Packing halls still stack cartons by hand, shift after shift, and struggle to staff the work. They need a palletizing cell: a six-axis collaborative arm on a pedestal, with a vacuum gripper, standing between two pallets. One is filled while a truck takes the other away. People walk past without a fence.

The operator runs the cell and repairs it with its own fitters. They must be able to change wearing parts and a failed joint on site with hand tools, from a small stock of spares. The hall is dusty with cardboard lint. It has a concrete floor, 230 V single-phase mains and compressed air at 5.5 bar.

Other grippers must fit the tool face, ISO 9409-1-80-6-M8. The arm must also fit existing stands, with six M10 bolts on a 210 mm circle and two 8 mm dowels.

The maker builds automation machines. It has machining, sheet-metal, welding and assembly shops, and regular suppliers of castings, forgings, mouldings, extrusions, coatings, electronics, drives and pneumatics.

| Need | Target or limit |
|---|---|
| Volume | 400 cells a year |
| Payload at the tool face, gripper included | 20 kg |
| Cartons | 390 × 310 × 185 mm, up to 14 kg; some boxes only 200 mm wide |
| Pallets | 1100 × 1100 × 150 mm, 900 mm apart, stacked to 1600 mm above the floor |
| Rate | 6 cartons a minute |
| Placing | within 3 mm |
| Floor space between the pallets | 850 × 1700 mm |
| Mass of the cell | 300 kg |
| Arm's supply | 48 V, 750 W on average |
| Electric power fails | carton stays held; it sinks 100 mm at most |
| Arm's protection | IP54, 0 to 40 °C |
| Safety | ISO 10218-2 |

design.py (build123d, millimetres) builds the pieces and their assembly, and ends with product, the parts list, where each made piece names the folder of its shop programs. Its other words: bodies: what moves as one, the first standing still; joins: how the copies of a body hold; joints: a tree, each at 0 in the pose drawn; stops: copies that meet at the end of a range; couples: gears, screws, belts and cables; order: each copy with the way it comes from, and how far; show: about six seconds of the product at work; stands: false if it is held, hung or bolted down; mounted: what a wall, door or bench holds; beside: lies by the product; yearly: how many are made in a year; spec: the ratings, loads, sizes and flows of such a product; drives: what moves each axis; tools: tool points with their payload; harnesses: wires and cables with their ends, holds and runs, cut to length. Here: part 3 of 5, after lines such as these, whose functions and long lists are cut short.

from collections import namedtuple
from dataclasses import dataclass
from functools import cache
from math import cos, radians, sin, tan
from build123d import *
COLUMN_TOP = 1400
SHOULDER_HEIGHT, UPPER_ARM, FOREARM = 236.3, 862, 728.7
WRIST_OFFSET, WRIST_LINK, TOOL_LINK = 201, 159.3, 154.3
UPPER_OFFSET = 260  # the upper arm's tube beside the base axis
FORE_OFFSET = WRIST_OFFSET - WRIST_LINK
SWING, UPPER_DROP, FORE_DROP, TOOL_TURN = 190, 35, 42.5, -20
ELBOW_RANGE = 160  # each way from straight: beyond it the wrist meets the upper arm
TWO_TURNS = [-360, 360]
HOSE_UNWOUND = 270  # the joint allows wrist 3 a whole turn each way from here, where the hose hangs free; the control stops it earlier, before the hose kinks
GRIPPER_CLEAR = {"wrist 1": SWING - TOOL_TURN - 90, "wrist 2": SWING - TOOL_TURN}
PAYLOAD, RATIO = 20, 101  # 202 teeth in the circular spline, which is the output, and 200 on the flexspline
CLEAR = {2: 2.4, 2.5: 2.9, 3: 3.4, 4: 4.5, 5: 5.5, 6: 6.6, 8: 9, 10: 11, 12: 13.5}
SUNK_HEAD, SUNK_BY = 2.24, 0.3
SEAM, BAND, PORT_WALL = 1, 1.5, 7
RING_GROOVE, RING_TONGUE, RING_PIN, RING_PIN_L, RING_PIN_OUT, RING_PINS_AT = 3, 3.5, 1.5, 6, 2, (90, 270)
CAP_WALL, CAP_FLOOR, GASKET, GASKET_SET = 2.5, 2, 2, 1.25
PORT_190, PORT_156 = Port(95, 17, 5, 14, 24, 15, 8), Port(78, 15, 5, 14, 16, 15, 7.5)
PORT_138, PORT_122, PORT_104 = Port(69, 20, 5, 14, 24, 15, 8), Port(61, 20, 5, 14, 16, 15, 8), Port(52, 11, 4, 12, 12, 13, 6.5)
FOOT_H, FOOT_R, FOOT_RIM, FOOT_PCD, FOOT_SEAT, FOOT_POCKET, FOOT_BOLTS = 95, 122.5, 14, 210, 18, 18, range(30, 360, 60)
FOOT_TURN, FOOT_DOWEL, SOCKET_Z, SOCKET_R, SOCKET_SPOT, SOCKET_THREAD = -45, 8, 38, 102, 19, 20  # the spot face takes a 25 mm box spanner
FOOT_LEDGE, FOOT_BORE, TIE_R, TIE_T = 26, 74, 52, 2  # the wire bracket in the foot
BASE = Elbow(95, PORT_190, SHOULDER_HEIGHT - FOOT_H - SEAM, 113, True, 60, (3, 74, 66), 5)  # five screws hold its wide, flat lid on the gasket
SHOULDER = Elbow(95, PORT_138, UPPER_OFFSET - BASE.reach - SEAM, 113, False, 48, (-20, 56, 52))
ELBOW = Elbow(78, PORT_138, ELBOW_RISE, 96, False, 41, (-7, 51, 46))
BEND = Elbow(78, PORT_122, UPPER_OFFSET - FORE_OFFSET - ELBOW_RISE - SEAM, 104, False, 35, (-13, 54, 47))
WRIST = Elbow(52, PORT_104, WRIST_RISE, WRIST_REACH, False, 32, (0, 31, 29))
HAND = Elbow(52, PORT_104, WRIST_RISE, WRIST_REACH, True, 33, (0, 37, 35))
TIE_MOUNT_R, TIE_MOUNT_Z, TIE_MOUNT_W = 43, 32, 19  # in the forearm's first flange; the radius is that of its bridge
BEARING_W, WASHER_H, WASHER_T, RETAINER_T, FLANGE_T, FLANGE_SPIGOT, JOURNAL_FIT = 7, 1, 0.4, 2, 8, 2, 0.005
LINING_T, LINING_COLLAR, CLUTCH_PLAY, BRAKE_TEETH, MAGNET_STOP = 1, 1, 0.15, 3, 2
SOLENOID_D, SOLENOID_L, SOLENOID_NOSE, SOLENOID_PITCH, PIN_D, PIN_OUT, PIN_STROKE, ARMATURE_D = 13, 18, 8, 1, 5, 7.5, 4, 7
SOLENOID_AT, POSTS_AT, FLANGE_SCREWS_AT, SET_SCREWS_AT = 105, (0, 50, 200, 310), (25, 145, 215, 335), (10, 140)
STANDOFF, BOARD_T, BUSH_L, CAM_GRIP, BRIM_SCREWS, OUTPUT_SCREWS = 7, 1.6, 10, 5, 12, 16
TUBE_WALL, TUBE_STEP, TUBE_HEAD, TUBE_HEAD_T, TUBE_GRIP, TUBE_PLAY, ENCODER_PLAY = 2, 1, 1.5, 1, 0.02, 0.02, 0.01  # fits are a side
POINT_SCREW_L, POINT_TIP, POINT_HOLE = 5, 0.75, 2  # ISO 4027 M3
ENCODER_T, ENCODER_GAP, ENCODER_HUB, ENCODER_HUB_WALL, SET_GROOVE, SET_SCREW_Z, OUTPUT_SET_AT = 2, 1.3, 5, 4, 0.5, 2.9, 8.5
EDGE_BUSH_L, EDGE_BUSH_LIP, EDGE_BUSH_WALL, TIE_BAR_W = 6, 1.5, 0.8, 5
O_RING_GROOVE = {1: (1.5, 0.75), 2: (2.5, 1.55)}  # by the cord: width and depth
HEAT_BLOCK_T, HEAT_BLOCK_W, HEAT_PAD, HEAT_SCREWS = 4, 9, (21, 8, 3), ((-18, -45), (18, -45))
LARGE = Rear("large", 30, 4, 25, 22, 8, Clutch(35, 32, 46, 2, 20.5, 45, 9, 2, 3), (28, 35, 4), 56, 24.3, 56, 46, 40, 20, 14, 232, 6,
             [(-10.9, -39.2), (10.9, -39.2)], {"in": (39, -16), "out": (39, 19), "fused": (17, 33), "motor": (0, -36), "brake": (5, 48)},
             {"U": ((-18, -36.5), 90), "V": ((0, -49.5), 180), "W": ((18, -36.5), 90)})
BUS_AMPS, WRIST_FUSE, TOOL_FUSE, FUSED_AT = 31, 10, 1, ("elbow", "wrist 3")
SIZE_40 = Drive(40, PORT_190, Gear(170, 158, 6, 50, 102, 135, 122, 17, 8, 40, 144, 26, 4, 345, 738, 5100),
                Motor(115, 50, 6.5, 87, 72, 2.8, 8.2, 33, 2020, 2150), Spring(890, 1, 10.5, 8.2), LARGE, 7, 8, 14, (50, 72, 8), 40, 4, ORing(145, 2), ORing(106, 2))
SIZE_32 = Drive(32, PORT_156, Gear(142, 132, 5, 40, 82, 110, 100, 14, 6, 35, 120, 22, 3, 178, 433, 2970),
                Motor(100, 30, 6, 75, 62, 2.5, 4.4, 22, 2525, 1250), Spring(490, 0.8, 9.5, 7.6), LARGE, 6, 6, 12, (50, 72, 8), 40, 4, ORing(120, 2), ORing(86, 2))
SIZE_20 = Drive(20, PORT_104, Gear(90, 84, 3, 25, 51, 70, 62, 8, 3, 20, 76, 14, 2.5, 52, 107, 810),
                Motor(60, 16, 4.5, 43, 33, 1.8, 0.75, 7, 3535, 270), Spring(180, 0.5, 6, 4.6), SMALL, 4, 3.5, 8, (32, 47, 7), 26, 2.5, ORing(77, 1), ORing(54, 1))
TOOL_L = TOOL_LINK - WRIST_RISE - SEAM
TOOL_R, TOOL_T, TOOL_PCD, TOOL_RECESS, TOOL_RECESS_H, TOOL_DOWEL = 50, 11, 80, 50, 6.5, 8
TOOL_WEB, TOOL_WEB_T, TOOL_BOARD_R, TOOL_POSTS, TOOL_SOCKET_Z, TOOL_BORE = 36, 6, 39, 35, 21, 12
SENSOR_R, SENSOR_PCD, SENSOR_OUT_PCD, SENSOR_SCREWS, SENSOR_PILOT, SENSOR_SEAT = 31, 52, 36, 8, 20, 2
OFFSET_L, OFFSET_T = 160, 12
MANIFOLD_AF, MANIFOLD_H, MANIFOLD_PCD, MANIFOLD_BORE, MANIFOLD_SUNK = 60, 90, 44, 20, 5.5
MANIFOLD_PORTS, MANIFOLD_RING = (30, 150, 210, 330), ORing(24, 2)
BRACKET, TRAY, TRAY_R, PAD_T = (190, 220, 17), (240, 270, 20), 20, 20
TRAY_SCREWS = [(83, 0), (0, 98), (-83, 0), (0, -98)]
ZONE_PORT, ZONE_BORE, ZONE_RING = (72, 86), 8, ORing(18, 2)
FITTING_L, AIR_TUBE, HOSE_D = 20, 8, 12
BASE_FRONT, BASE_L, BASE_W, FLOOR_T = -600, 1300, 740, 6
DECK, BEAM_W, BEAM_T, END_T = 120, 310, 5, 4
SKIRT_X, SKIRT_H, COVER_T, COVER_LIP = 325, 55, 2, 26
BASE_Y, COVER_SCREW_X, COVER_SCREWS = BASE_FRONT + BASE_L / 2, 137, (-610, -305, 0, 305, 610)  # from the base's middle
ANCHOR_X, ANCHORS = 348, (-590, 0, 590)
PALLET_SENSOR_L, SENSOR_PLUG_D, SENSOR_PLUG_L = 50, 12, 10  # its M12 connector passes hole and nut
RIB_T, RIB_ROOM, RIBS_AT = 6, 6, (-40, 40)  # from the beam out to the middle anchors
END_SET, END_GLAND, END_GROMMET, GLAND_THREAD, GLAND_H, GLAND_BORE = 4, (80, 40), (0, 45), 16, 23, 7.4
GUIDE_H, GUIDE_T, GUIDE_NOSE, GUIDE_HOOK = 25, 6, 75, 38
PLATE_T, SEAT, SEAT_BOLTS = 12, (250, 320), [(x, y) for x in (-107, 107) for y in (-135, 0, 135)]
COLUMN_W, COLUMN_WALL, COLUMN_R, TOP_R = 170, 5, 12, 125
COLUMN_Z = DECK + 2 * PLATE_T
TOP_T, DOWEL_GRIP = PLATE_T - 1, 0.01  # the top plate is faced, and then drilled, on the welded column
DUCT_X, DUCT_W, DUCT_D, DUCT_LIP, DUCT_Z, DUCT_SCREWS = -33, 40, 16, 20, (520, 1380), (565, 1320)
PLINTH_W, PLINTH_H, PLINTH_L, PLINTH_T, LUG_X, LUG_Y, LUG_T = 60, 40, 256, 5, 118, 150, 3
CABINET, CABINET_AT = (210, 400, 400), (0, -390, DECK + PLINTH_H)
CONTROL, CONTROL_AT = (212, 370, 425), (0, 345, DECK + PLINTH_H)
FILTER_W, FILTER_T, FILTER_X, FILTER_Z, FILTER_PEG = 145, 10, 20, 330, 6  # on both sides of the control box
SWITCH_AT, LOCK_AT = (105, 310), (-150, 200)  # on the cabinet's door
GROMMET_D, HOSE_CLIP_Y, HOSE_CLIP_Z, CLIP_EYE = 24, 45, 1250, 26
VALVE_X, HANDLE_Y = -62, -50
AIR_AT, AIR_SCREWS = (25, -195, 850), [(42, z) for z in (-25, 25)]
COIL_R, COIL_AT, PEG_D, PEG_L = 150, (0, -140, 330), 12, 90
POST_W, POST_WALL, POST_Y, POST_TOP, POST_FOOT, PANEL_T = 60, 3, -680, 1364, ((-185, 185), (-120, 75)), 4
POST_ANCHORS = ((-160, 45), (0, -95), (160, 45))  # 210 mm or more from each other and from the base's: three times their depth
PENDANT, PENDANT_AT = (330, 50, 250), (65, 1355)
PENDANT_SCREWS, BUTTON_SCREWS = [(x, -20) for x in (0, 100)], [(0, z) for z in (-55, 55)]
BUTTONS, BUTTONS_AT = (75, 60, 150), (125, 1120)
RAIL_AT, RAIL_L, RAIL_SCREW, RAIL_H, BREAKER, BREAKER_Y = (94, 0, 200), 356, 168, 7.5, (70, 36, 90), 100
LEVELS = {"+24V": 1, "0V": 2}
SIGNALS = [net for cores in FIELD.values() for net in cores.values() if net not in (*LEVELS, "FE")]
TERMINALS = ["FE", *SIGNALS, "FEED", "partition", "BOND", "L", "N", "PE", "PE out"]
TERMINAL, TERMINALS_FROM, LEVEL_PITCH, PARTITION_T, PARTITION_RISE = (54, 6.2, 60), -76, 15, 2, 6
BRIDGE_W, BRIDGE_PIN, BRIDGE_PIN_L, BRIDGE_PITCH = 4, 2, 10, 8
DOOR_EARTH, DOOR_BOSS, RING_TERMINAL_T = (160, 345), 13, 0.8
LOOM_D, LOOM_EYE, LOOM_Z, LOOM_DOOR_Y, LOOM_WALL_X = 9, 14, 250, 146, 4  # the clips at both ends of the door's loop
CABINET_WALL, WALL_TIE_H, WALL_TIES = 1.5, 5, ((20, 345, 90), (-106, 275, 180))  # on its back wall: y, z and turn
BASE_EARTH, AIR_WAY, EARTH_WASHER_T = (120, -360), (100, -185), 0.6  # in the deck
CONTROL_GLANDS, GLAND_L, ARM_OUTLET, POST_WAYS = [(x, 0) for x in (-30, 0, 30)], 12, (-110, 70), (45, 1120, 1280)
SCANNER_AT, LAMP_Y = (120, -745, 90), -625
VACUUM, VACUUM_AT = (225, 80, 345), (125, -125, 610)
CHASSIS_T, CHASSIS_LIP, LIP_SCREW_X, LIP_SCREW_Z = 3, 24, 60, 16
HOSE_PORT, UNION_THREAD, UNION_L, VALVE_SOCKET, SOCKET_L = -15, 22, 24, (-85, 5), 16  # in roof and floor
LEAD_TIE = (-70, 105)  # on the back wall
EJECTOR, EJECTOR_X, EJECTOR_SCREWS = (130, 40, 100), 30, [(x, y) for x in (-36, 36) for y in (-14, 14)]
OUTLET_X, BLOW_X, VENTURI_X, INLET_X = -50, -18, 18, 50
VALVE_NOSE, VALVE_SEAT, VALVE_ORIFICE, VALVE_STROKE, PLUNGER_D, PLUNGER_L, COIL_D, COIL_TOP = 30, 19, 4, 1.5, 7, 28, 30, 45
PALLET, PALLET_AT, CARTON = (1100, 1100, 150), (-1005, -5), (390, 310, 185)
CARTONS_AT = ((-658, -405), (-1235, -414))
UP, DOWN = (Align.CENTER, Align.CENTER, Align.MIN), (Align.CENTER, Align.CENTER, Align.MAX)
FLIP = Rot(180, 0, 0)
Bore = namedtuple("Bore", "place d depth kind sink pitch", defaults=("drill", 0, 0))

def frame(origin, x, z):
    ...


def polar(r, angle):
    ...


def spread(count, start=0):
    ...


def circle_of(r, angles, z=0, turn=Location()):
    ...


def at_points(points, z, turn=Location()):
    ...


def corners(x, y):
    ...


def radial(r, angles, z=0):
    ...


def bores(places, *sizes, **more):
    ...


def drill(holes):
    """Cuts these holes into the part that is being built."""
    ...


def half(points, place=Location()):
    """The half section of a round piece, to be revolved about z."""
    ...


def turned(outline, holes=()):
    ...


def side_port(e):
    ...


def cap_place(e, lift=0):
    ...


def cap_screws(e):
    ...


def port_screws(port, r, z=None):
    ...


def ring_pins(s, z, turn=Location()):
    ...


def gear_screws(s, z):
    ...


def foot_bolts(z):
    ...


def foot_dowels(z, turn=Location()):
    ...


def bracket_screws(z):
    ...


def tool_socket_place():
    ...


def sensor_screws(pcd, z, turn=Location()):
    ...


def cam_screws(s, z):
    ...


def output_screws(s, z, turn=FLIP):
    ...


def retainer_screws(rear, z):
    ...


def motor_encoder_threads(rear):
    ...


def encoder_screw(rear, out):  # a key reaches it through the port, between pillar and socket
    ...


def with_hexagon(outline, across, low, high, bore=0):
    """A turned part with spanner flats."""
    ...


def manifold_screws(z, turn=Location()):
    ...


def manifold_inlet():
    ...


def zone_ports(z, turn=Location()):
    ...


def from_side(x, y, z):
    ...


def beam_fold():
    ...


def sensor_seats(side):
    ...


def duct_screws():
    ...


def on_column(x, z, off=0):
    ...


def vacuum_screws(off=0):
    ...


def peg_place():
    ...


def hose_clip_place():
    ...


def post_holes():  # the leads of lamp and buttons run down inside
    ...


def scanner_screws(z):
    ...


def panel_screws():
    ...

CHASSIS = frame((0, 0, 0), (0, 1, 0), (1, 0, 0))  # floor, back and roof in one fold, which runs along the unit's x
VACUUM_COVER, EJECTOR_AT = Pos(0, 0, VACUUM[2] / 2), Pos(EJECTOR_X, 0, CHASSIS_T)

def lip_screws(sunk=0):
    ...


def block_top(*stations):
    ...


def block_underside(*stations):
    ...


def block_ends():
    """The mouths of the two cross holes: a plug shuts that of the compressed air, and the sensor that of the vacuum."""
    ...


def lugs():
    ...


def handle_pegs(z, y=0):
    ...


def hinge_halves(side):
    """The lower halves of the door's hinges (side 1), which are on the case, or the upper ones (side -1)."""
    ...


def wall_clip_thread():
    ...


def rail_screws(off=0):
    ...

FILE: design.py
def wall_tie_places():
    """y runs along the cable."""
    return [frame((CABINET[0] / 2 - CABINET_WALL, y, z), (0, -1, 0), (-1, 0, 0)) * Rot(0, 0, -turn) for y, z, turn in WALL_TIES]


def make_wall_tie_mount():
    with BuildPart() as mount:
        Box(5, 10, WALL_TIE_H, align=UP)
        Box(5, 5, WALL_TIE_H - 1.5, align=UP, mode=Mode.SUBTRACT)
        Box(TIE_MOUNT_W, TIE_MOUNT_W, 2, align=UP)
    return mount.part


def on_rail(size, y):
    return Pos(RAIL_AT[0] - RAIL_H - size[0] / 2, y, RAIL_AT[2])


def make_breaker():
    with BuildPart() as block:
        Box(*BREAKER)
        chamfer(block.faces().sort_by(Axis.X)[0].edges().filter_by(Axis.Y), 8)
    return block.part


def terminal_place(name):
    return on_rail(TERMINAL, TERMINALS_FROM + TERMINALS.index(name) * TERMINAL[1])


def terminal_front(name, z):
    return terminal_place(name) * frame((-TERMINAL[0] / 2, 0, z), (0, 1, 0), (-1, 0, 0))


def bridge_places():
    return [terminal_front(SIGNALS[0], -level * BRIDGE_PITCH) for level in LEVELS.values()]


def bridge_pins():
    return [Pos(k * TERMINAL[1], 0) for k in range(len(SIGNALS) + 1)]


def make_terminals():
    deep, pitch, high = TERMINAL
    with BuildPart() as row:
        with Locations(terminal_place(TERMINALS[0]) * Pos(0, -pitch / 2)):
            Box(deep, pitch * len(TERMINALS), high, align=(Align.CENTER, Align.MIN, Align.CENTER))
        chamfer(row.faces().sort_by(Axis.X)[0].edges().filter_by(Axis.Y), 5)
        with Locations(*[terminal_front(name, 0) * Pos(pitch / 2, 0) for name in TERMINALS[:-1]]):  # the seams between the blocks
            Box(0.4, high, 2, mode=Mode.SUBTRACT)
        with Locations(terminal_place("partition") * Pos(-PARTITION_RISE / 2, 0)):
            Box(deep + PARTITION_RISE, PARTITION_T, high + 2 * PARTITION_RISE)
        drill(bores([place * pin for place in bridge_places() for pin in bridge_pins()], BRIDGE_PIN, BRIDGE_PIN_L))
    return row.part


def make_terminal_bridge():
    with BuildPart() as bridge:
        with Locations((len(SIGNALS) * TERMINAL[1] / 2, 0)):
            Box(len(SIGNALS) * TERMINAL[1] + BRIDGE_W, BRIDGE_W, BRIDGE_W, align=UP)
        with Locations(*bridge_pins()):
            Cylinder(BRIDGE_PIN / 2, BRIDGE_PIN_L, align=DOWN)
    return bridge.part


def on_door(y, z):
    return frame((-CABINET[0] / 2, y, z), (0, -1, 0), (-1, 0, 0))


def switch_threads():
    return bores([on_door(*SWITCH_AT) * p for p in at_points(corners(28, 28), 0)], 5, 8, "tap")


def door_threads():
    """For the earth wire, and for the loom's clip."""
    return [Bore(on_door(*at) * Pos(0, 0, -DOOR_BOSS) * Rot(0, 180, 0), 5, DOOR_BOSS - 2, "tap") for at in (DOOR_EARTH, (LOOM_DOOR_Y, LOOM_Z))]


def make_cabinet_door():
    (w, d, h), hinges = CABINET, hinge_halves(-1)
    with BuildPart() as door:
        with Locations((8 - w / 2, 0, 6)):
            Box(16, d - 6, h - 9, align=UP)
        fillet(door.faces().sort_by(Axis.X)[0].edges(), 3)
        with Locations((10 - w / 2, 0, 9)):
            Box(16, d - 12, h - 15, align=UP, mode=Mode.SUBTRACT)
        with Locations(on_door(*SWITCH_AT)):
            Box(72, 72, 8, align=DOWN)
        with Locations(*[hole.place for hole in door_threads()]):
            Cylinder(7, DOOR_BOSS, align=DOWN)
        add(hinges)
        drill([*switch_threads(), *door_threads(), Bore(on_door(*SWITCH_AT), 45, 8), Bore(on_door(*LOCK_AT), 19.2, 8)])
    return door.part


def make_cabinet_lock():
    with BuildPart() as lock:
        revolve(half([(0, -14), (9.5, -14), (9.5, 0), (15, 0), (14, 5), (0, 5)]), Axis.Z)
        with BuildSketch():
            SlotOverall(38, 8, rotation=90)
        extrude(amount=22)
    return lock.part


def make_handle():
    with BuildPart() as handle:
        with BuildSketch(Plane.YZ) as bow:
            Polygon((-80, 0), (-55, 0), (-45, 28), (45, 28), (55, 0), (80, 0), (58, 42), (-58, 42), align=None)
            fillet(bow.vertices().filter_by(lambda v: v.Y > 1), 9)
            with Locations((0, 16)), GridLocations(19, 0, 4, 1):  # finger grips
                Circle(14.5, mode=Mode.SUBTRACT)
        extrude(amount=11, both=True)
        with Locations(*handle_pegs(0)):
            Cylinder(5, 3.5, align=DOWN)
    return handle.part


def make_main_switch():
    with BuildPart() as switch:
        with BuildSketch():
            RectangleRounded(80, 80, 8)
        extrude(amount=6)
        Cylinder(22, 55, align=DOWN)
        drill(bores(at_points(corners(28, 28), 6), CLEAR[5], 6))
    return switch.part


def make_switch_knob():
    with BuildPart() as knob:
        revolve(half([(0, 6), (29, 6), (27, 22), (0, 22)]), Axis.Z)
        with BuildSketch(Plane.XY.offset(22)):
            SlotOverall(52, 14, rotation=90)
        extrude(amount=18)
    return knob.part


def make_control_box():
    w, d, h = CONTROL
    with BuildPart() as box:
        Box(w, d, h, align=UP)
        fillet(box.edges().filter_by(Axis.X), 14)
        with BuildSketch(Plane.YZ.offset(22 - w / 2)), Locations((0, h / 2)):  # the door's seam
            Rectangle(d + 2, h + 2)
            RectangleRounded(d - 6, h - 6, 11, mode=Mode.SUBTRACT)
        extrude(amount=2, mode=Mode.SUBTRACT)
        with Locations(from_side(-w / 2, 35 - d / 2, h / 2)):  # the door's lock
            Cylinder(14, 4, align=UP)
            with Locations((0, 0, 4)):
                Box(3, 16, 6, mode=Mode.SUBTRACT)
        with Locations(*CONTROL_GLANDS):
            Cylinder(9, GLAND_L, align=DOWN)
        with Locations(from_side(w / 2, *ARM_OUTLET)):
            Cylinder(11.5, GLAND_L, align=UP)
        extrude(lugs(), LUG_T)
        drill(bores(handle_pegs(h), 10, 4) + bores([seat * peg for seat in filter_seats() for peg in filter_pegs()], FILTER_PEG, 6))
    return box.part


def filter_seats():
    return [frame((FILTER_X, side * CONTROL[1] / 2, FILTER_Z), (1, 0, 0), (0, side, 0)) for side in (-1, 1)]


def filter_pegs():
    return at_points(corners(FILTER_W / 2 - 8, FILTER_W / 2 - 8), 0)


def make_filter_cover():
    with BuildPart() as cover:
        with BuildSketch():
            RectangleRounded(FILTER_W, FILTER_W, 8)
        extrude(amount=FILTER_T)
        chamfer(cover.edges().group_by(Axis.Z)[-1], 3)
        with Locations((0, 0, FILTER_T)), GridLocations(0, 12, 1, 10):  # louvres
            Box(FILTER_W - 28, 7, FILTER_T + 4, mode=Mode.SUBTRACT)
        with Locations(*filter_pegs()):
            Cylinder(FILTER_PEG / 2, 5, align=DOWN)
    return cover.part


def air_set_places(off=0):
    return [frame((AIR_AT[0] + x, VACUUM_AT[1] - VACUUM[1] / 2 - off, AIR_AT[2] + z), (1, 0, 0), (0, -1, 0)) for x, z in AIR_SCREWS]


def make_air_set():  # lock-out valve and filter regulator on their wall bracket
    back = VACUUM_AT[1] - VACUUM[1] / 2 - AIR_AT[1]
    with BuildPart() as body:
        Box(56, 54, 64)
        with Locations((VALVE_X, 0, 8)):
            Box(44, 44, 76)
        fillet(body.edges().filter_by(Axis.Z), 7)
        with Locations(Location((-34, 0, 0), (0, 90, 0))):
            Cylinder(15, 16)
        revolve(half([(0, -60), (18, -60), (18, -70), (25, -70), (25, 46), (17, 56), (17, 62), (20, 62), (19, 98), (15, 102), (0, 102)]), Axis.Z)
        with BuildSketch(Plane.XZ.offset(-back)):
            with Locations((20, 0)):
                RectangleRounded(64, 70, 4)
            with Locations(*AIR_SCREWS):
                Circle(3, mode=Mode.SUBTRACT)
        extrude(amount=LUG_T)
        drill([Bore(Pos(VALVE_X, 0, 46), 10, 10)])
    return body.part


def make_filter_bowl():
    return turned([(0, -165), (5, -165), (6, -150), (16, -146), (22, -132), (23, -70), (18, -70), (18, -62), (0, -62)])


def make_valve_knob():
    return turned([(0, 36), (5, 36), (5, 46), (18, 46), (18, 56), (30, 60), (30, 90), (24, 98), (0, 98)])


def make_tube_coil():  # the spare length of the air supply's tube
    with BuildPart() as coil:
        with BuildSketch(Plane.XZ), Locations((COIL_R - 1.5 * AIR_TUBE, 0)):
            Rectangle(2 * AIR_TUBE, 4 * AIR_TUBE)
            with GridLocations(AIR_TUBE, AIR_TUBE, 3, 5):
                Circle(AIR_TUBE / 2 - 0.05)
        revolve(axis=Axis.Z)
    return coil.part


def back_threads(points):
    return bores(at_points(points, 0, FLIP), 5, 10, "tap")


def make_pendant():
    w, t, h = PENDANT
    with BuildPart() as pendant:
        with BuildSketch():
            RectangleRounded(w, h, 38)
        extrude(amount=t)
        fillet(pendant.edges().filter_by(Plane.XY), 10)
        with BuildSketch(Plane.XY.offset(t)), Locations((0, -10)):
            RectangleRounded(w - 56, h - 72, 8)
        extrude(amount=-6, mode=Mode.SUBTRACT)
        with BuildSketch(Plane.XY.offset(t)):  # the seam between bumper and front
            RectangleRounded(w - 26, h - 26, 25)
            RectangleRounded(w - 29, h - 29, 23.5, mode=Mode.SUBTRACT)
        extrude(amount=-1.5, mode=Mode.SUBTRACT)
        drill(back_threads(PENDANT_SCREWS))
    return pendant.part


def make_pendant_screen():
    w, t, h = PENDANT
    with BuildPart() as screen:
        with BuildSketch(Plane.XY.offset(t - 6)), Locations((0, -10)):
            RectangleRounded(w - 57, h - 73, 8)
        extrude(amount=3)
    return screen.part


def make_stop_button():  # on its collar
    return turned([(0, 0), (17, 0), (16, 4), (10, 4), (10, 12), (16, 12), (16, 19), (11, 23), (0, 24)])


def make_power_button():
    return turned([(0, 0), (10, 0), (9.5, 2), (8, 2), (8, 1), (7.5, 1), (7, 2.5), (0, 3)])


def button_places():
    return at_points([(0, y) for y in (-42, 0, 42)], BUTTONS[1])


def make_button_box():
    w, t, h = BUTTONS
    with BuildPart() as box:
        with BuildSketch():
            RectangleRounded(w, h, 8)
        extrude(amount=t)
        chamfer(box.edges().group_by(Axis.Z)[-1], 3)
        with BuildSketch(Plane.XY.offset(t - 20)):  # the lid's seam
            Rectangle(w + 2, h + 2)
            RectangleRounded(w - 2, h - 2, 7, mode=Mode.SUBTRACT)
        extrude(amount=1, mode=Mode.SUBTRACT)
        drill(back_threads(BUTTON_SCREWS))
    return box.part


def make_button():
    return turned([(0, 0), (14.5, 0), (14, 9), (11.5, 9), (11.5, 12), (0, 12)])


def make_lamp_base():
    return turned([(0, -12), (6, -12), (6, 0), (24, 0), (29, 26), (0, 26)])


def make_lamp_lens():
    return turned([(0, 26), (31, 26), (30, 96), (25, 103), (0, 104)])


def make_scanner():
    with BuildPart() as scanner:
        with BuildSketch():
            RectangleRounded(102, 102, 9)
        extrude(amount=LUG_T)
        revolve(half([(0, 0), (49, 0), (49, 52), (38, 54), (47, 88), (50, 88), (50, 97), (46, 100), (0, 100)]), Axis.Z)
        drill(bores(scanner_screws(LUG_T), CLEAR[5], LUG_T))
    return scanner.part

def make_pallet_sensor():
    back = -PALLET_SENSOR_L
    return with_hexagon([(0, back - SENSOR_PLUG_L), (SENSOR_PLUG_D / 2, back - SENSOR_PLUG_L), (SENSOR_PLUG_D / 2, back), (9, back), (9, 6), (0, 6)], 24, 0, 4)


# ================================================================ the work
def make_pallet():
    w, d, h = PALLET
    with BuildPart() as pallet:
        with BuildSketch():
            RectangleRounded(w, d, 30)
        extrude(amount=h)
        for turn in (0, 90):  # fork ways
            with Locations(Rot(0, 0, turn)), Locations((-w / 4.4, 0, 25), (w / 4.4, 0, 25)):
                Box(300, d, 85, align=UP, mode=Mode.SUBTRACT)
        with BuildSketch(Plane.XY.offset(h)), Locations(*corners(w / 4 - 8, d / 4 - 8)):  # the deck's ribs
            Rectangle(60, 60)
            for reach in (70, 125, 180, 235):
                with PolarLocations(reach, 4):
                    Rectangle(32, 2 * reach - 50)
        extrude(amount=-30, mode=Mode.SUBTRACT)
    return pallet.part


def make_carton_strap():
    with BuildPart() as strap:
        with BuildSketch(Plane.XZ), Locations((0, CARTON[2] / 2 + 0.15)):
            RectangleRounded(CARTON[0] + 0.6, CARTON[2] + 0.3, 3)
            RectangleRounded(CARTON[0] - 1.4, CARTON[2] - 1.7, 2, mode=Mode.SUBTRACT)
        extrude(amount=8, both=True)
    return strap.part


def make_carton(strapped):
    strap = make_carton_strap()
    with BuildPart() as carton:
        Box(*CARTON, align=UP)
        chamfer(carton.edges(), 2)
        if strapped:
            add(strap, mode=Mode.SUBTRACT)
    return carton.part


# ================================================================ where the links stand
MOUNT = Pos(0, 0, COLUMN_TOP) * Rot(0, 0, FOOT_TURN)
END_PLATES = [Pos(0, BASE_Y) * Rot(0, 0, turn) * Pos(0, END_SET - BASE_L / 2) * Rot(90, 0, 0) for turn in (0, 180)]  # their outer faces
TURRET = Pos(0, 0, COLUMN_TOP) * Rot(0, 0, SWING)  # x: the way the arm reaches
UPPER = TURRET * Pos(0, 0, SHOULDER_HEIGHT) * Rot(0, UPPER_DROP, 0)
FORE = UPPER * Pos(UPPER_ARM, 0, 0) * Rot(0, FORE_DROP - UPPER_DROP, 0)
LEVEL = FORE * Pos(FOREARM, -WRIST_OFFSET, 0) * Rot(0, -FORE_DROP, 0)
J1 = TURRET * frame((0, 0, FOOT_H + SEAM), (0, -1, 0), (0, 0, 1))
J2 = UPPER * frame((0, SHOULDER.rise - UPPER_OFFSET, 0), (1, 0, 0), (0, -1, 0))
J3 = UPPER * frame((UPPER_ARM, ELBOW.rise - UPPER_OFFSET, 0), (-1, 0, 0), (0, -1, 0))
KNEE = FORE * frame((0, -FORE_OFFSET - BEND.rise, 0), (1, 0, 0), (0, 1, 0))
J4 = FORE * frame((FOREARM, -FORE_OFFSET - WRIST.rise, 0), (-1, 0, 0), (0, 1, 0))
J5 = LEVEL * frame((WRIST.rise, 0, 0), (0, 1, 0), (-1, 0, 0))
J6 = LEVEL * frame((WRIST_LINK, 0, -HAND.rise), (-1, 0, 0), (0, 0, 1))
TOOL = Pos(J6.position) * Pos(0, 0, -SEAM) * Rot(0, 0, TOOL_TURN)
TOOL_FACE = TOOL * Pos(0, 0, -TOOL_L)
GRIP = TOOL_FACE * Pos(OFFSET_L, 0, -OFFSET_T - MANIFOLD_H) * Rot(0, 0, -TOOL_TURN)  # the manifold's underside


# ================================================================ every copy, with its body, joins and step of assembly
PLACES, BODIES, JOINS, ORDER, JOINTS, COUPLES, MOTORS, STOPS = {}, {"pedestal": []}, [], [], [], [], [], []


def point(place, *at):
    return [round(v, 3) for v in (place * Pos(*at or (0, 0, 0))).position]


def way(place, *toward):
    return [round(v, 6) for v in (place * Pos(*toward or (0, 0, 1))).position - place.position]


def put(name, body, place):
    PLACES.setdefault(name, []).append(place)
    BODIES.setdefault(body, []).append(copy := f"{name}-{len(PLACES[name])}")
    return copy


def step(steps, copies, toward, travel):
    steps.append({"put": copies, "from": list(toward), "travel": travel})


def fit(steps, name, body, place, toward=(0, 0, 1), travel=60, **joins):
    """Adds a copy that comes in from this side of its own place, and joins it: press=copy, weld=[copies]."""
    copy = put(name, body, place)
    step(steps, [copy], way(place, *toward), travel)
    JOINS.extend([copy, other, how] for how, others in joins.items() for other in ([others] if isinstance(others, str) else others))
    return copy


def screws(steps, name, body, base, places, singly=False):
    """Drives a set of screws; those that point the same way share a step."""
    sets = {}
    for k, p in enumerate(places):
        sets.setdefault((tuple(way(base * p)), k * singly), []).append(put(name, body, base * p))
    for (toward, _), copies in sets.items():
        step(steps, copies, toward, float(name.split("x")[-1]) + 2)


def group(steps, name):
    steps.append({"group": name, "steps": (inner := [])})
    return inner


def close_port(port, place, body, steps=ORDER):
    screws(steps, f"ISO10642 M{port.screw}x{port.length}", body, place, port_screws(port, port.r - BAND - SUNK_BY))
    steps.append({"put": [put(f"Seam band {2 * port.r}", body, place)], "in_place": "threaded"})  # stretched over the link


FRONT, BACK = (0, 0, -1), (0, 0, 1)
Joint = namedtuple("Joint", "name drive place output body housing windings solenoid board pillar bar last")


def build_joint(name, housing, s, j, port, body, other, speed, reach, carries_housing):
    """One joint, built aside. Its housing belongs to body; its output flange sits in the port of the other body."""
    n, rear, size, rotor, out = s.size, s.rear, s.rear.name, f"{name} rotor", port * Pos(0, 0, SEAM)

    steps = group(ORDER, f"{name} shaft")
    shaft = fit(steps, f"Rotor shaft {n}", rotor, j)
    magnets = fit(steps, f"Motor rotor {n}", rotor, j, BACK, 100, glue=shaft)
    fit(steps, f"Tube bush {size}", rotor, j * Pos(0, 0, s.board - ENCODER_GAP - BUSH_L), press=shaft)
    c = rear.clutch
    for piece, place in ((f"spring {n}", Pos(0, 0, s.collar)), (f"preload ring {size}", Pos(0, 0, s.pack)), (f"lining {size}", Pos(0, 0, s.star - LINING_T)),
                         (f"toothed ring {size}", Pos(0, 0, s.star)), (f"lining {size}", Pos(0, 0, s.nut - c.t) * FLIP), (f"preload ring {size}", Pos(0, 0, s.nut - c.t))):
        step(steps, [put(f"Brake {piece}", rotor, j * place)], way(j), 60)
    fit(steps, f"Brake nut {size}", rotor, j * Pos(0, 0, s.nut))

    steps, rear_place = group(ORDER, f"{name} rear flange"), j * Pos(0, 0, s.flange)
    fit(steps, f"Rear flange {n}", body, rear_place)
    rear_rings = [put(f"Bearing {ring} {size}", on, rear_place) for ring, on in (("inner ring", rotor), ("outer ring", body))]
    step(steps, rear_rings, way(j, *FRONT), 30)
    fit(steps, f"Bearing retainer {size}", body, rear_place * Pos(0, 0, -RETAINER_T), FRONT)
    screws(steps, "ISO7380 M3x10", body, rear_place, retainer_screws(rear, FLANGE_T))

    steps = group(ORDER, f"{name} wire tube")
    tube = fit(steps, f"Wire tube {n}", other, j)
    for mouth in (Pos(0, 0, s.tail), Pos(0, 0, s.nose - TUBE_HEAD_T) * FLIP):
        fit(steps, f"Edge bush {size}", other, j * mouth, press=tube)

    steps = group(ORDER, f"{name} output flange")
    flange = fit(steps, f"Output flange {n}", other, out)
    fit(steps, f"Nose seal {size}", other, out * Pos(0, 0, s.pocket), press=flange)
    step(steps, [f"@{name} wire tube"], way(j, *FRONT), 200)
    JOINS.append([tube, flange, "press"])
    fit(steps, f"Spline O ring {n}", other, out * Pos(0, 0, s.front - O_RING_GROOVE[s.spline_ring.cord][1] / 2), BACK, 200)

    steps, back = group(ORDER, f"{name} cartridge"), s.flange + FLANGE_T
    can = fit(steps, f"Motor housing {n}", body, j)
    fit(steps, f"Shaft seal {size}", body, j * Pos(0, 0, s.seat), FRONT, press=can)
    stator, windings = put(f"Motor stator {n}", body, j), put(f"Motor windings {n}", body, j)
    step(steps, [stator, windings], way(j), 100)
    JOINS.append([stator, can, "glue"])
    step(steps, [f"@{name} shaft"], way(j), 170)
    step(steps, [f"@{name} rear flange"], way(j), 40)
    screws(steps, "ISO4762 M3x12", body, j, circle_of(s.can_screws, FLANGE_SCREWS_AT, back))
    hub = rear_place * Pos(0, 0, BEARING_W)
    fit(steps, f"Motor encoder ring {size}", rotor, hub)
    screws(steps, "ISO4026 M3x4", rotor, hub, [h.place * Pos(0, 0, -SET_GROOVE) for h in motor_encoder_threads(rear)])
    seat = j * Pos(*polar(c.pin, SOLENOID_AT), back)
    solenoid, pin = put("Brake solenoid", body, seat), put("Brake pin", f"{name} brake pin", seat)
    step(steps, [solenoid, pin], way(j), 30)
    step(steps, [put("Standoff", body, j * p) for p in circle_of(rear.posts, POSTS_AT, back)], way(j), 20)
    if rear is LARGE:
        block = fit(steps, "Heat block", body, j * Pos(0, 0, back))
        screws(steps, "ISO10642 M3x10", body, j, at_points(HEAT_SCREWS, back + HEAT_BLOCK_T - SUNK_BY))
        for at, turn in rear.legs.values():
            fit(steps, "Thermal pad", body, j * Pos(*at, back + HEAT_BLOCK_T) * Rot(0, 0, turn), glue=block)
    board, deck = fit(steps, f"Drive board {size}", body, j * Pos(0, 0, s.board)), s.board + BOARD_T
    raised = POSTS_AT[:1 + (name in FUSED_AT)]  # a pillar between the bus plugs, and one beside the fused plug where that is used
    step(steps, pillars := [put(f"Pillar {size}", body, j * p) for p in circle_of(rear.posts, raised, deck)], way(j), 20)
    bar = fit(steps, f"Tie bar {size}", body, j * Pos(0, 0, deck + rear.pillar) * Rot(0, 0, raised[-1]))
    screws(steps, "ISO7380 M3x6", body, j, [Pos(*polar(rear.posts, a), deck + rear.pillar * (a in raised) + TIE_T * (a == raised[-1])) for a in POSTS_AT])
    cam = fit(steps, f"Wave generator {n}", rotor, j, FRONT)
    screws(steps, f"ISO4762 M{s.cam_screw}x12", rotor, j, cam_screws(s, s.race - CAM_GRIP))
    front_rings = [put(f"Bearing {ring} {size}", on, j * Pos(0, 0, s.front - BEARING_W)) for ring, on in (("inner ring", rotor), ("outer ring", other))]
    step(steps, front_rings, way(j, *FRONT), 30)
    JOINS.extend([rings[0], shaft, "press"] for rings in (rear_rings, front_rings))  # k5

    steps = group(ORDER, f"{name} joint")
    shell = fit(steps, housing, body, j)
    step(steps, [f"@{name} cartridge"], way(j, *FRONT), 180)
    fit(steps, f"Brim O ring {n}", body, j * Pos(0, 0, s.seat + O_RING_GROOVE[s.brim_ring.cord][1] / 2), FRONT)
    gear = [put(f"Flexspline {n}", body, j), put(f"Output bearing outer ring {n}", body, j), put(f"Output bearing inner ring {n}", other, out), put(f"Circular spline {n}", other, out)]
    step(steps, gear, way(j, *FRONT), 70)
    screws(steps, f"ISO4762 M{s.gear.screw}x{s.gear.length}", body, j, gear_screws(s, s.race))
    fit(steps, f"Wave washer {size}", other, j * Pos(0, 0, s.washer), FRONT)  # the front bearing floats on it
    step(steps, [f"@{name} output flange"], way(j, *FRONT), 200)
    screws(steps, f"ISO4762 M{s.gear.out_screw}x{s.gear.out_length}", other, out, output_screws(s, -SEAM - s.port.depth))
    encoder = put(f"Output encoder ring {size}", other, j * Pos(0, 0, s.code))
    steps.append({"put": [encoder], "path": [way(j, 0, 0, 12), way(j, -90, 0, 150 if housing in ("Base housing", "Hand housing") else 90)]})
    fit(steps, "Encoder screw", other, j * Pos(0, 0, s.code) * encoder_screw(rear, POINT_SCREW_L - (POINT_HOLE - POINT_TIP) / 2 - ENCODER_PLAY), BACK, POINT_SCREW_L + 2)
    for p in ring_pins(s, RING_GROOVE - RING_PIN_OUT):
        fit(steps, "Ring pin", body, j * p, FRONT, 10, press=shell)
    last = fit(steps, f"Sliding ring {n}", body, j, FRONT, press=shell)  # the next link shuts it in

    on, moves = (other, body) if carries_housing else (body, other)
    clear = {"after": {"wrist 3": GRIPPER_CLEAR[name]}} if name in GRIPPER_CLEAR else {}
    JOINTS.extend([{"name": name, "type": "hinge", "on": on, "moves": moves, "at": point(j), "axis": way(j), "range": reach, **clear},
                   {"name": rotor, "type": "hinge", "on": body, "moves": rotor, "at": point(j, 0, 0, s.flange), "axis": way(j)},
                   {"name": f"{name} brake", "type": "slide", "on": body, "moves": f"{name} brake pin", "at": point(seat), "axis": way(j, *FRONT),
                    "range": [0, PIN_STROKE], "holds_by": [solenoid, pin]}])  # the coil holds it in, its spring drives it out
    STOPS.extend({"joint": f"{name} brake", "at": at, "between": [pin, solenoid]} for at in (0, PIN_STROKE))
    COUPLES.append({"follows": rotor, "drive": name, "ratio": -RATIO if carries_housing else RATIO, "between": [cam, gear[0 if carries_housing else 3]], "unit": True})
    MOTORS.append({"joint": name, "by": [stator, magnets], "rated": s.gear.rated, "peak": s.gear.peak, "speed": speed, "brake": True})
    return Joint(name, s, j, out, body, shell, windings, solenoid, board, pillars[0], bar, last)


def earth_screw(steps, place):  # without thread locker
    fit(steps, "Earth washer", "pedestal", place, BACK, 10)
    screws(steps, "ISO7380 M5x10", "pedestal", place, [Pos(0, 0, EARTH_WASHER_T + RING_TERMINAL_T)])


def screw_on_clip(steps, name, place, *way_out):
    for piece, z in ((name, 0), ("ISO7380 M5x10", LUG_T)):
        steps.append({"put": [put(piece, "pedestal", place * Pos(0, 0, z))], "path": [way(place, 0, 0, 60), *way_out]})


def screw_in_valve(steps, name, pieces, seat, lift):
    """Its spring holds the plunger at this lift, and its coil moves it to the stroke's other end."""
    valve, plunger = put(pieces[0], "pedestal", seat), put(pieces[1], f"{name} plunger", seat * Pos(0, 0, lift - VALVE_SEAT))
    step(steps, [valve, plunger], BACK, 40)
    JOINTS.append({"name": name, "type": "slide", "on": "pedestal", "moves": f"{name} plunger", "at": point(seat), "axis": way(seat), "range": [-lift, VALVE_STROKE - lift], "holds_by": [valve, plunger]})
    STOPS.extend({"joint": name, "at": at, "between": [plunger, valve]} for at in JOINTS[-1]["range"])


def build_vacuum_unit():
    on, unit, air = "pedestal", Pos(VACUUM_AT), Pos(AIR_AT)
    steps, block = group(ORDER, "ejector"), unit * EJECTOR_AT
    fit(steps, "Ejector block", on, block)
    fit(steps, "Venturi", on, block * Pos(VENTURI_X, 0), FRONT, 80)  # the silencer shuts it in
    for name, place in zip(("Inlet fitting", "Silencer", "Blanking plug", "Pressure sensor"), block_underside(INLET_X, VENTURI_X) + block_ends()):
        fit(steps, name, on, block * place)
    outlet, blow, suck = (block * p for p in block_top(OUTLET_X, BLOW_X, VENTURI_X))
    fit(steps, "Hose elbow", on, outlet * Rot(0, 0, 180))
    screw_in_valve(steps, "blow-off valve", ("Solenoid valve", "Valve plunger"), blow, 0)
    screw_in_valve(steps, "vacuum valve", ("Vacuum solenoid valve", "Vacuum plunger"), suck, VALVE_STROKE)

    steps = group(ORDER, "vacuum cover")
    fit(steps, "Vacuum cover", on, unit * VACUUM_COVER)
    step(steps, [put("Air set", on, air), put("Filter bowl", on, air), put("Valve knob", on, air * Pos(VALVE_X, 0, 0))], (0, -1, 0), 60)
    screws(steps, "ISO7380 M5x12", on, Location(), air_set_places(LUG_T))
    for place in air_set_places(-COVER_T):
        fit(steps, "ISO4032 M5", on, place * FLIP, BACK, 15)

    steps = group(ORDER, "vacuum unit")
    chassis = fit(steps, "Vacuum chassis", on, unit * CHASSIS)
    fit(steps, "Vacuum strap", on, on_column(VACUUM_AT[0], VACUUM_AT[2]), FRONT, weld=chassis)
    for name, nut, place in (("Bulkhead union", "Union nut", Pos(HOSE_PORT, 0, VACUUM[2])), ("Valve socket", "Socket nut", Pos(VALVE_SOCKET) * FLIP)):
        fit(steps, name, on, unit * place)
        steps.append({"put": [put(nut, on, unit * place * Pos(0, 0, -CHASSIS_T) * FLIP)], "path": [way(place, 0, 0, -40), [0, -VACUUM[1], 0]]})
    steps.append({"put": ["@ejector"], "path": [[0, 0, 90], [0, -VACUUM[1], 0]]})
    screws(steps, "ISO7380 M5x12", on, block, at_points(EJECTOR_SCREWS, -CHASSIS_T, FLIP))
    fit(steps, "Lead tie mount", on, on_column(VACUUM_AT[0] + LEAD_TIE[0], VACUUM_AT[2] + LEAD_TIE[1], LUG_T + CHASSIS_T), BACK, 100, glue=chassis)
    step(steps, ["@vacuum cover"], (0, -1, 0), 100)
    screws(steps, "ISO7380 M4x8", on, unit, lip_screws())
    step(ORDER, ["@vacuum unit"], (0, -1, 0), 60)
    screws(ORDER, "ISO7380 M5x10", on, Location(), vacuum_screws(LUG_T))


def build_pedestal():
    on, middle, stand = "pedestal", Pos(0, BASE_Y, 0), Pos(0, POST_Y, 0)
    lengthwise = middle * Rot(90, 0, 0)
    floor = fit(ORDER, "Floor plate", on, middle)  # all welds are MIG fillets
    beam = fit(ORDER, "Base beam", on, lengthwise, (0, 1, 0), weld=floor)
    for place in END_PLATES:
        fit(ORDER, "End plate", on, place * Pos(0, 0, -END_T), (0, 1, 0), 140, weld=[floor, beam])
    for turn in (0, 180):
        for z in RIBS_AT:
            fit(ORDER, "Base rib", on, lengthwise * Rot(0, turn, 0) * Pos(0, 0, z - RIB_T / 2), (0, 1, 0), 130, weld=[floor, beam])
        fit(ORDER, "Pallet guide", on, middle * Pos(0, 0, GUIDE_H / 2) * Rot(0, turn, 0), (1, 0, 0), weld=floor)
    fit(ORDER, "Column seat", on, Pos(0, 0, DECK), weld=beam)
    for y in (at[1] + side * LUG_Y for at in (CABINET_AT, CONTROL_AT) for side in (-1, 1)):
        fit(ORDER, "Plinth", on, frame((0, y, DECK), (0, 1, 0), (1, 0, 0)), (0, 1, 0), weld=beam)

    steps = group(ORDER, "column")
    plate = fit(steps, "Column foot", on, Pos(0, 0, DECK + PLATE_T))
    column = fit(steps, "Column", on, Location(), weld=plate)
    top = fit(steps, "Top plate", on, MOUNT * Pos(0, 0, -TOP_T), weld=column)
    peg = fit(steps, "Peg", on, peg_place(), weld=column)
    for p in foot_dowels(-TOP_T):
        fit(steps, "Dowel", on, MOUNT * p, press=top)
    step(ORDER, ["@column"], BACK, 60)
    screws(ORDER, "ISO4762 M12x25", on, Location(), at_points(SEAT_BOLTS, COLUMN_Z), singly=True)

    steps, panel = group(ORDER, "stand"), frame((0, POST_Y - POST_W / 2, 0), (1, 0, 0), (0, -1, 0))
    foot = fit(steps, "Post foot", on, stand)
    post = fit(steps, "Post", on, stand, weld=foot)
    fit(steps, "Lamp plate", on, stand * Pos(0, 0, POST_TOP), weld=post)
    fit(steps, "Pendant panel", on, panel, weld=post)
    fit(steps, "Scanner shelf", on, Pos(SCANNER_AT) * Pos(0, 0, -FLOOR_T), (1, 0, 0), weld=post)
    step(ORDER, ["@stand"], (0, -1, 0), 100)
    step(ORDER, [put("Anchor", on, middle * Pos(x, y, FLOOR_T)) for x in (-ANCHOR_X, ANCHOR_X) for y in ANCHORS], BACK, 20)
    step(ORDER, [put("Post anchor", on, stand * p) for p in at_points(POST_ANCHORS, PLATE_T)], BACK, 20)

    for name, whole, base, holes in (("Post grommet", post, stand, post_holes()), ("Beam grommet", beam, lengthwise, beam_fold().holes)):
        for h in holes:
            if h.d == GROMMET_D:
                fit(ORDER, name, on, base * h.place, BACK, 15, snap=whole)
    screw_on_clip(ORDER, "Hose clip", hose_clip_place())
    for k, place in enumerate(END_PLATES, 1):
        fit(ORDER, "End grommet", on, place * Pos(END_GROMMET), BACK, 15, snap=f"End plate-{k}")
        fit(ORDER, "Gland", on, place * Pos(END_GLAND), BACK, 15)

    fit(ORDER, "Column cover", on, Pos(DUCT_X, -COLUMN_W / 2, sum(DUCT_Z) / 2), (0, -1, 0))
    screws(ORDER, "ISO7380 M5x10", on, Location(), [on_column(*p, COVER_T) for p in duct_screws()], singly=True)
    build_vacuum_unit()
    fit(ORDER, "Tube coil", on, Pos(COIL_AT) * Rot(90, 0, 0), BACK, 100, rests=peg)

    cabinet, control = Pos(CABINET_AT), Pos(CONTROL_AT)
    step(ORDER, [put("Cabinet", on, cabinet), put("Cabinet handle", on, cabinet * Pos(0, HANDLE_Y, CABINET[2]))], (-1, 0, 0), 300)
    bridges = [put("Terminal bridge", on, cabinet * place) for place in bridge_places()]
    step(ORDER, [put("Rail", on, cabinet), put("Terminals", on, cabinet), *bridges, put("Breaker", on, cabinet * on_rail(BREAKER, BREAKER_Y))], (-1, 0, 0), 220)
    screws(ORDER, "ISO7380 M5x10", on, cabinet, rail_screws(1))
    screw_on_clip(ORDER, "Loom clip", cabinet * wall_clip_thread().place, [-CABINET[0], 0, 0])
    for place in wall_tie_places():
        fit(ORDER, "Wall tie mount", on, cabinet * place, glue="Cabinet-1")
    # The knob and the handles come screwed to their units
    JOINS.extend([f"{part}-1", f"{whole}-1", "press"] for part, whole in (("Valve knob", "Air set"), ("Cabinet handle", "Cabinet"), ("Control box handle", "Control box")))
    screws(ORDER, "ISO7380 M5x10", on, cabinet, at_points(corners(LUG_X, LUG_Y), LUG_T))

    pendant, buttons, lamp = panel * Pos(*PENDANT_AT, PANEL_T), panel * Pos(*BUTTONS_AT, PANEL_T), Pos(0, LAMP_Y, POST_TOP + PLATE_T)
    keys = pendant * Pos(0, PENDANT[2] / 2 - 27, PENDANT[1])
    step(ORDER, [put("Pendant", on, pendant), put("Pendant screen", on, pendant), put("Stop button", on, keys), put("Power button", on, keys * Pos(-45, 0))], way(panel), 60)
    step(ORDER, [put("Button box", on, buttons), *[put("Button", on, buttons * p) for p in button_places()]], way(panel), 60)
    screws(ORDER, "ISO7380 M5x12", on, panel, at_points(panel_screws(), 0, FLIP))
    step(ORDER, [put("Lamp base", on, lamp), put("Lamp lens", on, lamp)], BACK, 40)
    fit(ORDER, "Scanner", on, Pos(SCANNER_AT))
    screws(ORDER, "ISO7380 M5x10", on, Pos(SCANNER_AT), scanner_screws(LUG_T))
    earth_screw(ORDER, Pos(*BASE_EARTH, DECK))

    # The cabinet's cables are drawn in while the deck's rear way and the beam's sides are still open
    filters = [put("Filter cover", on, control * seat) for seat in filter_seats()]
    JOINS.extend([cover, "Control box-1", "press"] for cover in filters)
    step(ORDER, [put("Control box", on, control), put("Control box handle", on, control * Pos(0, 0, CONTROL[2])), *filters], BACK, 60)
    screws(ORDER, "ISO7380 M5x10", on, control, at_points(corners(LUG_X, LUG_Y), LUG_T))
    for name, side in (("Side cover", 1), ("Side cover left", -1)):
        steps, place = group(ORDER, name.lower()), lengthwise * Rot(0, 90 - 90 * side, 0)
        fit(steps, name, on, place)
        for seat in sensor_seats(side):
            fit(steps, "Pallet sensor", on, place * seat)
            fit(steps, "Sensor nut", on, place * seat * Pos(0, 0, -COVER_T) * FLIP)
        step(ORDER, [f"@{name.lower()}"], BACK, 130)
    screws(ORDER, "ISO7380 M5x10", on, middle, at_points([(x, y) for x in (-COVER_SCREW_X, COVER_SCREW_X) for y in COVER_SCREWS], DECK + COVER_T))

    steps, switch = group(ORDER, "door"), cabinet * on_door(*SWITCH_AT)  # it hangs on the enclosure's own hinges, and is drawn shut
    step(steps, [put("Cabinet door", on, cabinet), put("Cabinet lock", on, cabinet * on_door(*LOCK_AT))], (-1, 0, 0), 60)
    step(steps, [put("Main switch", on, switch), put("Main switch knob", on, switch)], way(switch), 70)
    screws(steps, "ISO7380 M5x12", on, switch, at_points(corners(28, 28), 6))
    stud, boss = (cabinet * hole.place for hole in door_threads())
    earth_screw(steps, stud)
    screw_on_clip(steps, "Loom clip", boss)
    step(ORDER, ["@door"], (-1, 0, 0), 80)


def bond_link(name, flanges, body, place):
    """With structural epoxy, in a jig that clocks the two rows of screw holes."""
    steps = group(ORDER, name.lower())
    tube = fit(steps, name, body, place)
    for flange, side in zip(flanges, (FRONT, BACK)):
        fit(steps, flange, body, place, side, glue=tube)
    return steps


def build_arm():
    steps, neck = group(ORDER, "foot"), MOUNT * Pos(0, 0, FOOT_H)
    foot = fit(steps, "Foot", "pedestal", MOUNT)
    steps.append({"put": [strip := put("LED strip", "pedestal", MOUNT)], "in_place": "wound"})
    JOINS.append([strip, foot, "glue"])
    fit(steps, "Light ring", "pedestal", MOUNT, glue=foot)
    fit(steps, "Wire bracket", "pedestal", MOUNT * Pos(0, 0, FOOT_LEDGE), BACK, 80)
    screws(steps, "ISO7380 M3x8", "pedestal", MOUNT, bracket_screws(FOOT_LEDGE + TIE_T))
    fit(steps, "Arm socket", "pedestal", ARM_SOCKET)
    step(ORDER, ["@foot"], BACK, 40)
    screws(ORDER, "ISO4762 M10x30", "pedestal", MOUNT, foot_bolts(FOOT_SEAT))
    fit(ORDER, "Arm plug", "pedestal", ARM_SOCKET)

    def hang(name, housing, s, e, j, port, body, other, speed, reach):
        joint = build_joint(name, housing, s, j, port, body, other, speed, reach, False)
        step(ORDER, [f"@{name} joint"], way(j, -1, 0, 0), 60)
        close_port(e.port, j * side_port(e), body)
        return joint

    base = build_joint("base", "Base housing", SIZE_40, J1, neck, "turret", "pedestal", 120, TWO_TURNS, True)
    step(ORDER, ["@base joint"], way(J1), 60)
    close_port(PORT_190, neck, "pedestal")
    shoulder = build_joint("shoulder", "Shoulder housing", SIZE_40, J2, J1 * side_port(BASE), "upper arm", "turret", 120, TWO_TURNS, True)
    bond_link("Upper arm tube", ("Upper arm root flange", "Upper arm end flange"), "upper arm", UPPER_PORT)
    steps = group(ORDER, "shoulder and tube")  # on the bench, where a driver reaches all round the port
    step(steps, ["@shoulder joint"], way(J2), 60)
    step(steps, ["@upper arm tube"], way(UPPER_PORT), 60)
    close_port(SHOULDER.port, UPPER_PORT, "upper arm", steps)
    step(ORDER, ["@shoulder and tube"], way(J2), 60)
    close_port(BASE.port, J1 * side_port(BASE), "turret")
    elbow = hang("elbow", "Elbow housing", SIZE_32, ELBOW, J3, KNEE * FLIP, "upper arm", "forearm", 150, [FORE_DROP - UPPER_DROP + end for end in (-ELBOW_RANGE, ELBOW_RANGE)])
    fit(ORDER, "Forearm elbow", "forearm", KNEE)
    close_port(PORT_156, KNEE * FLIP, "forearm")
    steps = bond_link("Forearm tube", ("Forearm root flange", "Forearm end flange"), "forearm", FORE_PORT)
    steps.append({"put": [mount := put("Tie mount", "forearm", FORE_PORT)], "path": [way(FORE_PORT, -20, 0, 0), way(FORE_PORT, 0, 0, -90)]})
    JOINS.append([mount, "Forearm root flange-1", "glue"])
    step(ORDER, ["@forearm tube"], way(FORE_PORT), 60)
    close_port(BEND.port, FORE_PORT, "forearm")
    wrist_1 = hang("wrist 1", "Wrist housing", SIZE_20, WRIST, J4, J5 * side_port(WRIST), "forearm", "wrist link", 210, TWO_TURNS)
    wrist_2 = build_joint("wrist 2", "Wrist housing", SIZE_20, J5, J6 * side_port(HAND), "wrist link", "hand link", 210, TWO_TURNS, False)
    wrist_3 = build_joint("wrist 3", "Hand housing", SIZE_20, J6, TOOL, "hand link", "tool", 210, [HOSE_UNWOUND + end for end in TWO_TURNS], False)
    steps = group(ORDER, "hand")  # wired on the bench, through the open port
    step(steps, ["@wrist 2 joint"], way(J5), 60)
    step(steps, ["@wrist 3 joint"], way(J6, -1, 0, 0), 60)
    close_port(HAND.port, J6 * side_port(HAND), "hand link", steps)
    step(ORDER, ["@hand"], way(J5, -1, 0, 0), 60)
    close_port(WRIST.port, J5 * side_port(WRIST), "wrist link")

    steps = group(ORDER, "tool end")
    fit(steps, "Tool housing", "tool", TOOL)
    fit(steps, "Force sensor", "tool", TOOL_FACE * Pos(0, 0, TOOL_T), FRONT)
    screws(steps, "ISO4762 M4x12", "tool", TOOL, sensor_screws(SENSOR_PCD, -TOOL_WEB))
    fit(steps, "Tool flange", "tool", TOOL_FACE * Pos(0, 0, TOOL_T) * FLIP)
    screws(steps, "ISO10642 M4x10", "tool", TOOL_FACE, sensor_screws(SENSOR_OUT_PCD, TOOL_RECESS_H + SUNK_BY, FLIP))
    step(steps, [put("Standoff", "tool", TOOL * p) for p in circle_of(TOOL_POSTS, spread(3, 60), -TOOL_WEB)], BACK, 50)
    fit(steps, "Tool board", "tool", TOOL * Pos(0, 0, STANDOFF - TOOL_WEB))
    screws(steps, "ISO7380 M3x6", "tool", TOOL, circle_of(TOOL_POSTS, spread(3, 60), STANDOFF + BOARD_T - TOOL_WEB))
    fit(steps, "Tool socket", "tool", TOOL * tool_socket_place())
    step(ORDER, ["@tool end"], FRONT, 60)
    close_port(PORT_104, TOOL, "tool")

    for name, e, j, body in (("Base", BASE, J1, "turret"), ("Shoulder", SHOULDER, J2, "upper arm"), ("Elbow", ELBOW, J3, "upper arm"), ("Forearm", BEND, KNEE, "forearm"),
                             ("Wrist", WRIST, J4, "forearm"), ("Wrist", WRIST, J5, "wrist link"), ("Hand", HAND, J6, "hand link")):
        fit(ORDER, f"{name} gasket", body, j * cap_place(e))
        fit(ORDER, f"{name} cap", body, j * cap_place(e, GASKET_SET))
        screws(ORDER, "ISO7380 M3x8", body, j * cap_place(e, GASKET_SET), at_points(cap_screws(e), CAP_FLOOR))
    return base, shoulder, elbow, wrist_1, wrist_2, wrist_3


def build_gripper():
    on, under = "tool", -BRACKET[2]
    steps = group(ORDER, "offset plate")
    plate = fit(steps, "Offset plate", on, TOOL_FACE * Pos(0, 0, -OFFSET_T))
    fit(steps, "Centring boss", on, TOOL_FACE, press=plate)
    fit(steps, "Dowel", on, TOOL_FACE * Pos(-TOOL_PCD / 2, 0, -OFFSET_T), press=plate)
    step(ORDER, ["@offset plate"], FRONT, 60)
    screws(ORDER, "ISO4762 M8x22", on, TOOL_FACE, circle_of(TOOL_PCD / 2, spread(6, 30), -OFFSET_T, FLIP))
    steps, rim = group(ORDER, "suction tray"), GRIP * Pos(0, 0, under - TRAY[2])
    tray = fit(steps, "Suction tray", on, rim)
    sieve = fit(steps, "Sieve plate", on, rim, FRONT, glue=tray)  # the elastic bond on rim and ribs seals the chambers
    fit(steps, "Foam pad", on, rim * Pos(0, 0, -PAD_T), FRONT, glue=sieve)  # self-adhesive: it is peeled off when worn
    steps = group(ORDER, "gripper")
    fit(steps, "Manifold", on, GRIP)
    for p in radial(MANIFOLD_AF / 2, MANIFOLD_PORTS, MANIFOLD_H / 2):
        fit(steps, "Push fitting", on, GRIP * p)
    fit(steps, "Rotary fitting", on, GRIP * manifold_inlet())
    fit(steps, "O ring", on, GRIP * Pos(0, 0, 0.8), FRONT)
    fit(steps, "Tray bracket", on, GRIP * Pos(0, 0, under), FRONT)
    screws(steps, "ISO4762 M5x20", on, GRIP, manifold_screws(under + MANIFOLD_SUNK, FLIP))
    step(steps, [put("Zone O ring", on, GRIP * p) for p in zone_ports(under + O_RING_GROOVE[ZONE_RING.cord][1] / 2)], FRONT, 20)
    step(steps, ["@suction tray"], FRONT, 60)
    screws(steps, "ISO4762 M5x25", on, GRIP, at_points(TRAY_SCREWS, 0))
    for x, y in corners(*ZONE_PORT):
        fit(steps, "Air node", on, air_node_place(x, y))
    step(ORDER, ["@gripper"], FRONT, 60)
    screws(ORDER, "ISO4762 M5x20", on, GRIP, manifold_screws(MANIFOLD_H + OFFSET_T))
    for name, body, place, tube in (("Upper sleeve", "upper arm", UPPER_LANE, "Upper arm tube-1"), ("Forearm sleeve", "forearm", FORE_LANE, "Forearm tube-1")):
        ORDER.append({"put": [sleeve := put(name, body, place)], "in_place": "wound"})
        JOINS.append([sleeve, tube, "tie"])  # closed by hook and loop

def air_node_place(x, y):
    return GRIP * Pos(x, y) * Rot(0, 0, -90 if y > 0 else 90)


def lay_out_work():
    pallet = fit(ORDER, "Pallet", "pedestal", Pos(*PALLET_AT), (0, -1, 0), 1200)
    for place in at_points(CARTONS_AT, PALLET[2]):
        step(ORDER, [carton := put("Carton", "pedestal", place), put("Carton strap", "pedestal", place)], (0, -1, 0), 400)
        JOINS.append([carton, pallet, "rests"])
    # The vacuum holds it; it is listed with the tool's body
    fit(ORDER, "Held carton", "tool", GRIP * Pos(-12, 41, -BRACKET[2] - TRAY[2] - PAD_T - CARTON[2]) * Rot(0, 0, 90), (0, 1, 0), 400)


ARM_SOCKET = MOUNT * radial(SOCKET_R, [0], SOCKET_Z)[0]
UPPER_PORT, FORE_PORT = J2 * side_port(SHOULDER), KNEE * side_port(BEND)
UPPER_LANE, FORE_LANE = UPPER_PORT * Rot(0, 0, 150), FORE_PORT * Rot(0, 0, -90)  # x: toward the hose
build_pedestal()
ARM = build_arm()
build_gripper()
lay_out_work()


# ================================================================ wiring
# 230 V, 10 A: mains lead, terminals (L, N), main switch (L1, N1), breaker (L2, N2), control box. On the pendant's stop button or the scanner it brakes the motors, then cuts the 48 V (stop category 1).
# Earth: its terminals clamp onto the rail and so earth the cabinet; the door and the base have a wire, a serrated washer and a screw each.
# 48 V, 31 A, with a twisted RS-485 pair: control box, robot cable, foot, then from drive board to drive board and on to the tool board, which terminates the pair.
# A fuse stands wherever the wire gets thinner (J5): 10 A on the elbow's board for the wrists, 1 A on the last wrist's for the tool.
# Each drive board feeds its motor (J3: base and shoulder 33 A, elbow 22 A, wrists 7 A; at the gears' peak 37, 27 and 13 A) and its brake (J4: 12 V, 0.17 A).
# It has two processors, each with an encoder and a line driver of its own; either one alone stops the motor and drops the brake's pin.
# The tool board makes 24 V, 0.6 A for the tool socket and 3.3 V for the force sensor.
# 24 V, 1.1 A of the control box's 2 A, by the cabinet's feed terminal and its bridges: pallet sensors, scanner, lamp, buttons and the vacuum unit's valves.
# Each of their signals goes through its own terminal and on to the control box; the scanner's two OSSD lines go to its safeguard inputs.
# Air, 5.5 bar: through the base, coil, lock-out valve and filter regulator to the ejector block. There the vacuum valve lets it through venturi and silencer,
# and the blow-off valve into the vacuum line, to drop the carton. Vacuum: foam cells, sieve plate, the tray's four chambers, manifold, hose, sensor, venturi.
# The vacuum valve is normally open, so the gripper keeps its carton when power fails or a lead breaks. 24 V on VACUUM shuts it; 24 V on BLOW opens the other.
HARNESSES, BUS_SOCKETS = [], {"in": "J1", "out": "J2", "fused": "J5"}
Exit = namedtuple("Exit", "joint plug arch holder tie heading beyond")  # how the bus leaves a drive board


def end(on, by, place, at=(0, 0, 0), out=(0, 0, 1), row=None, **more):
    return {"on": on, "by": by, "at": point(place, *at), "out": way(place, *out), **({"row": way(place, *row)} if row else {}), **more}


def socket(board, ref, **more):
    return {"board": board, "ref": ref, **more}


def along(place, *points):
    return [point(place, *p) for p in points]


def harness(name, a, b, route, after=None, holds=None, cover=None, **conductors):
    run = ["a", *route, "b"]
    HARNESSES.append({"name": name, **({"after": after} if after else {}), "ends": {"a": a, "b": b}, "holds": holds or {},
                      "runs": [{"via": run, "cover": cover} if cover else run], **conductors})


def cable(name, kind, d, amps, a, b, route, **more):
    harness(name, a, b, route, cables=[{"kind": kind, "d": d, "from": "a", "to": "b", **({"amps": amps} if amps else {})}], **more)


def bus_wires(pins, gauge, amps, fused=False):
    """The wires of one pole share its current."""
    colours, share = {"+48V": "red", "GND": "black", "A": "white", "B": "blue"}, round(amps / list(pins.values()).count("GND"), 2)
    return [["FUSED>" * (fused and net == "+48V") + net, f"a.{pin}", f"b.{pin}",
             *((f"AWG26 PTFE flex twisted pair {colours[net]}", 0.05) if net in "AB" else (f"AWG{gauge} PTFE flex {colours[net]}", share))] for pin, net in pins.items()]


def tie_place(j, plug, bundle):
    """Beside the tie bar, on the side of this plug; x points away from the axis."""
    rear = j.drive.rear
    aside = (TIE_BAR_W + bundle + 0.2) / (-2 if plug == "in" else 2)
    return j.place * Rot(0, 0, POSTS_AT[plug == "fused"]) * Pos(rear.tie, aside, j.drive.board + BOARD_T + rear.pillar + TIE_T / 2)
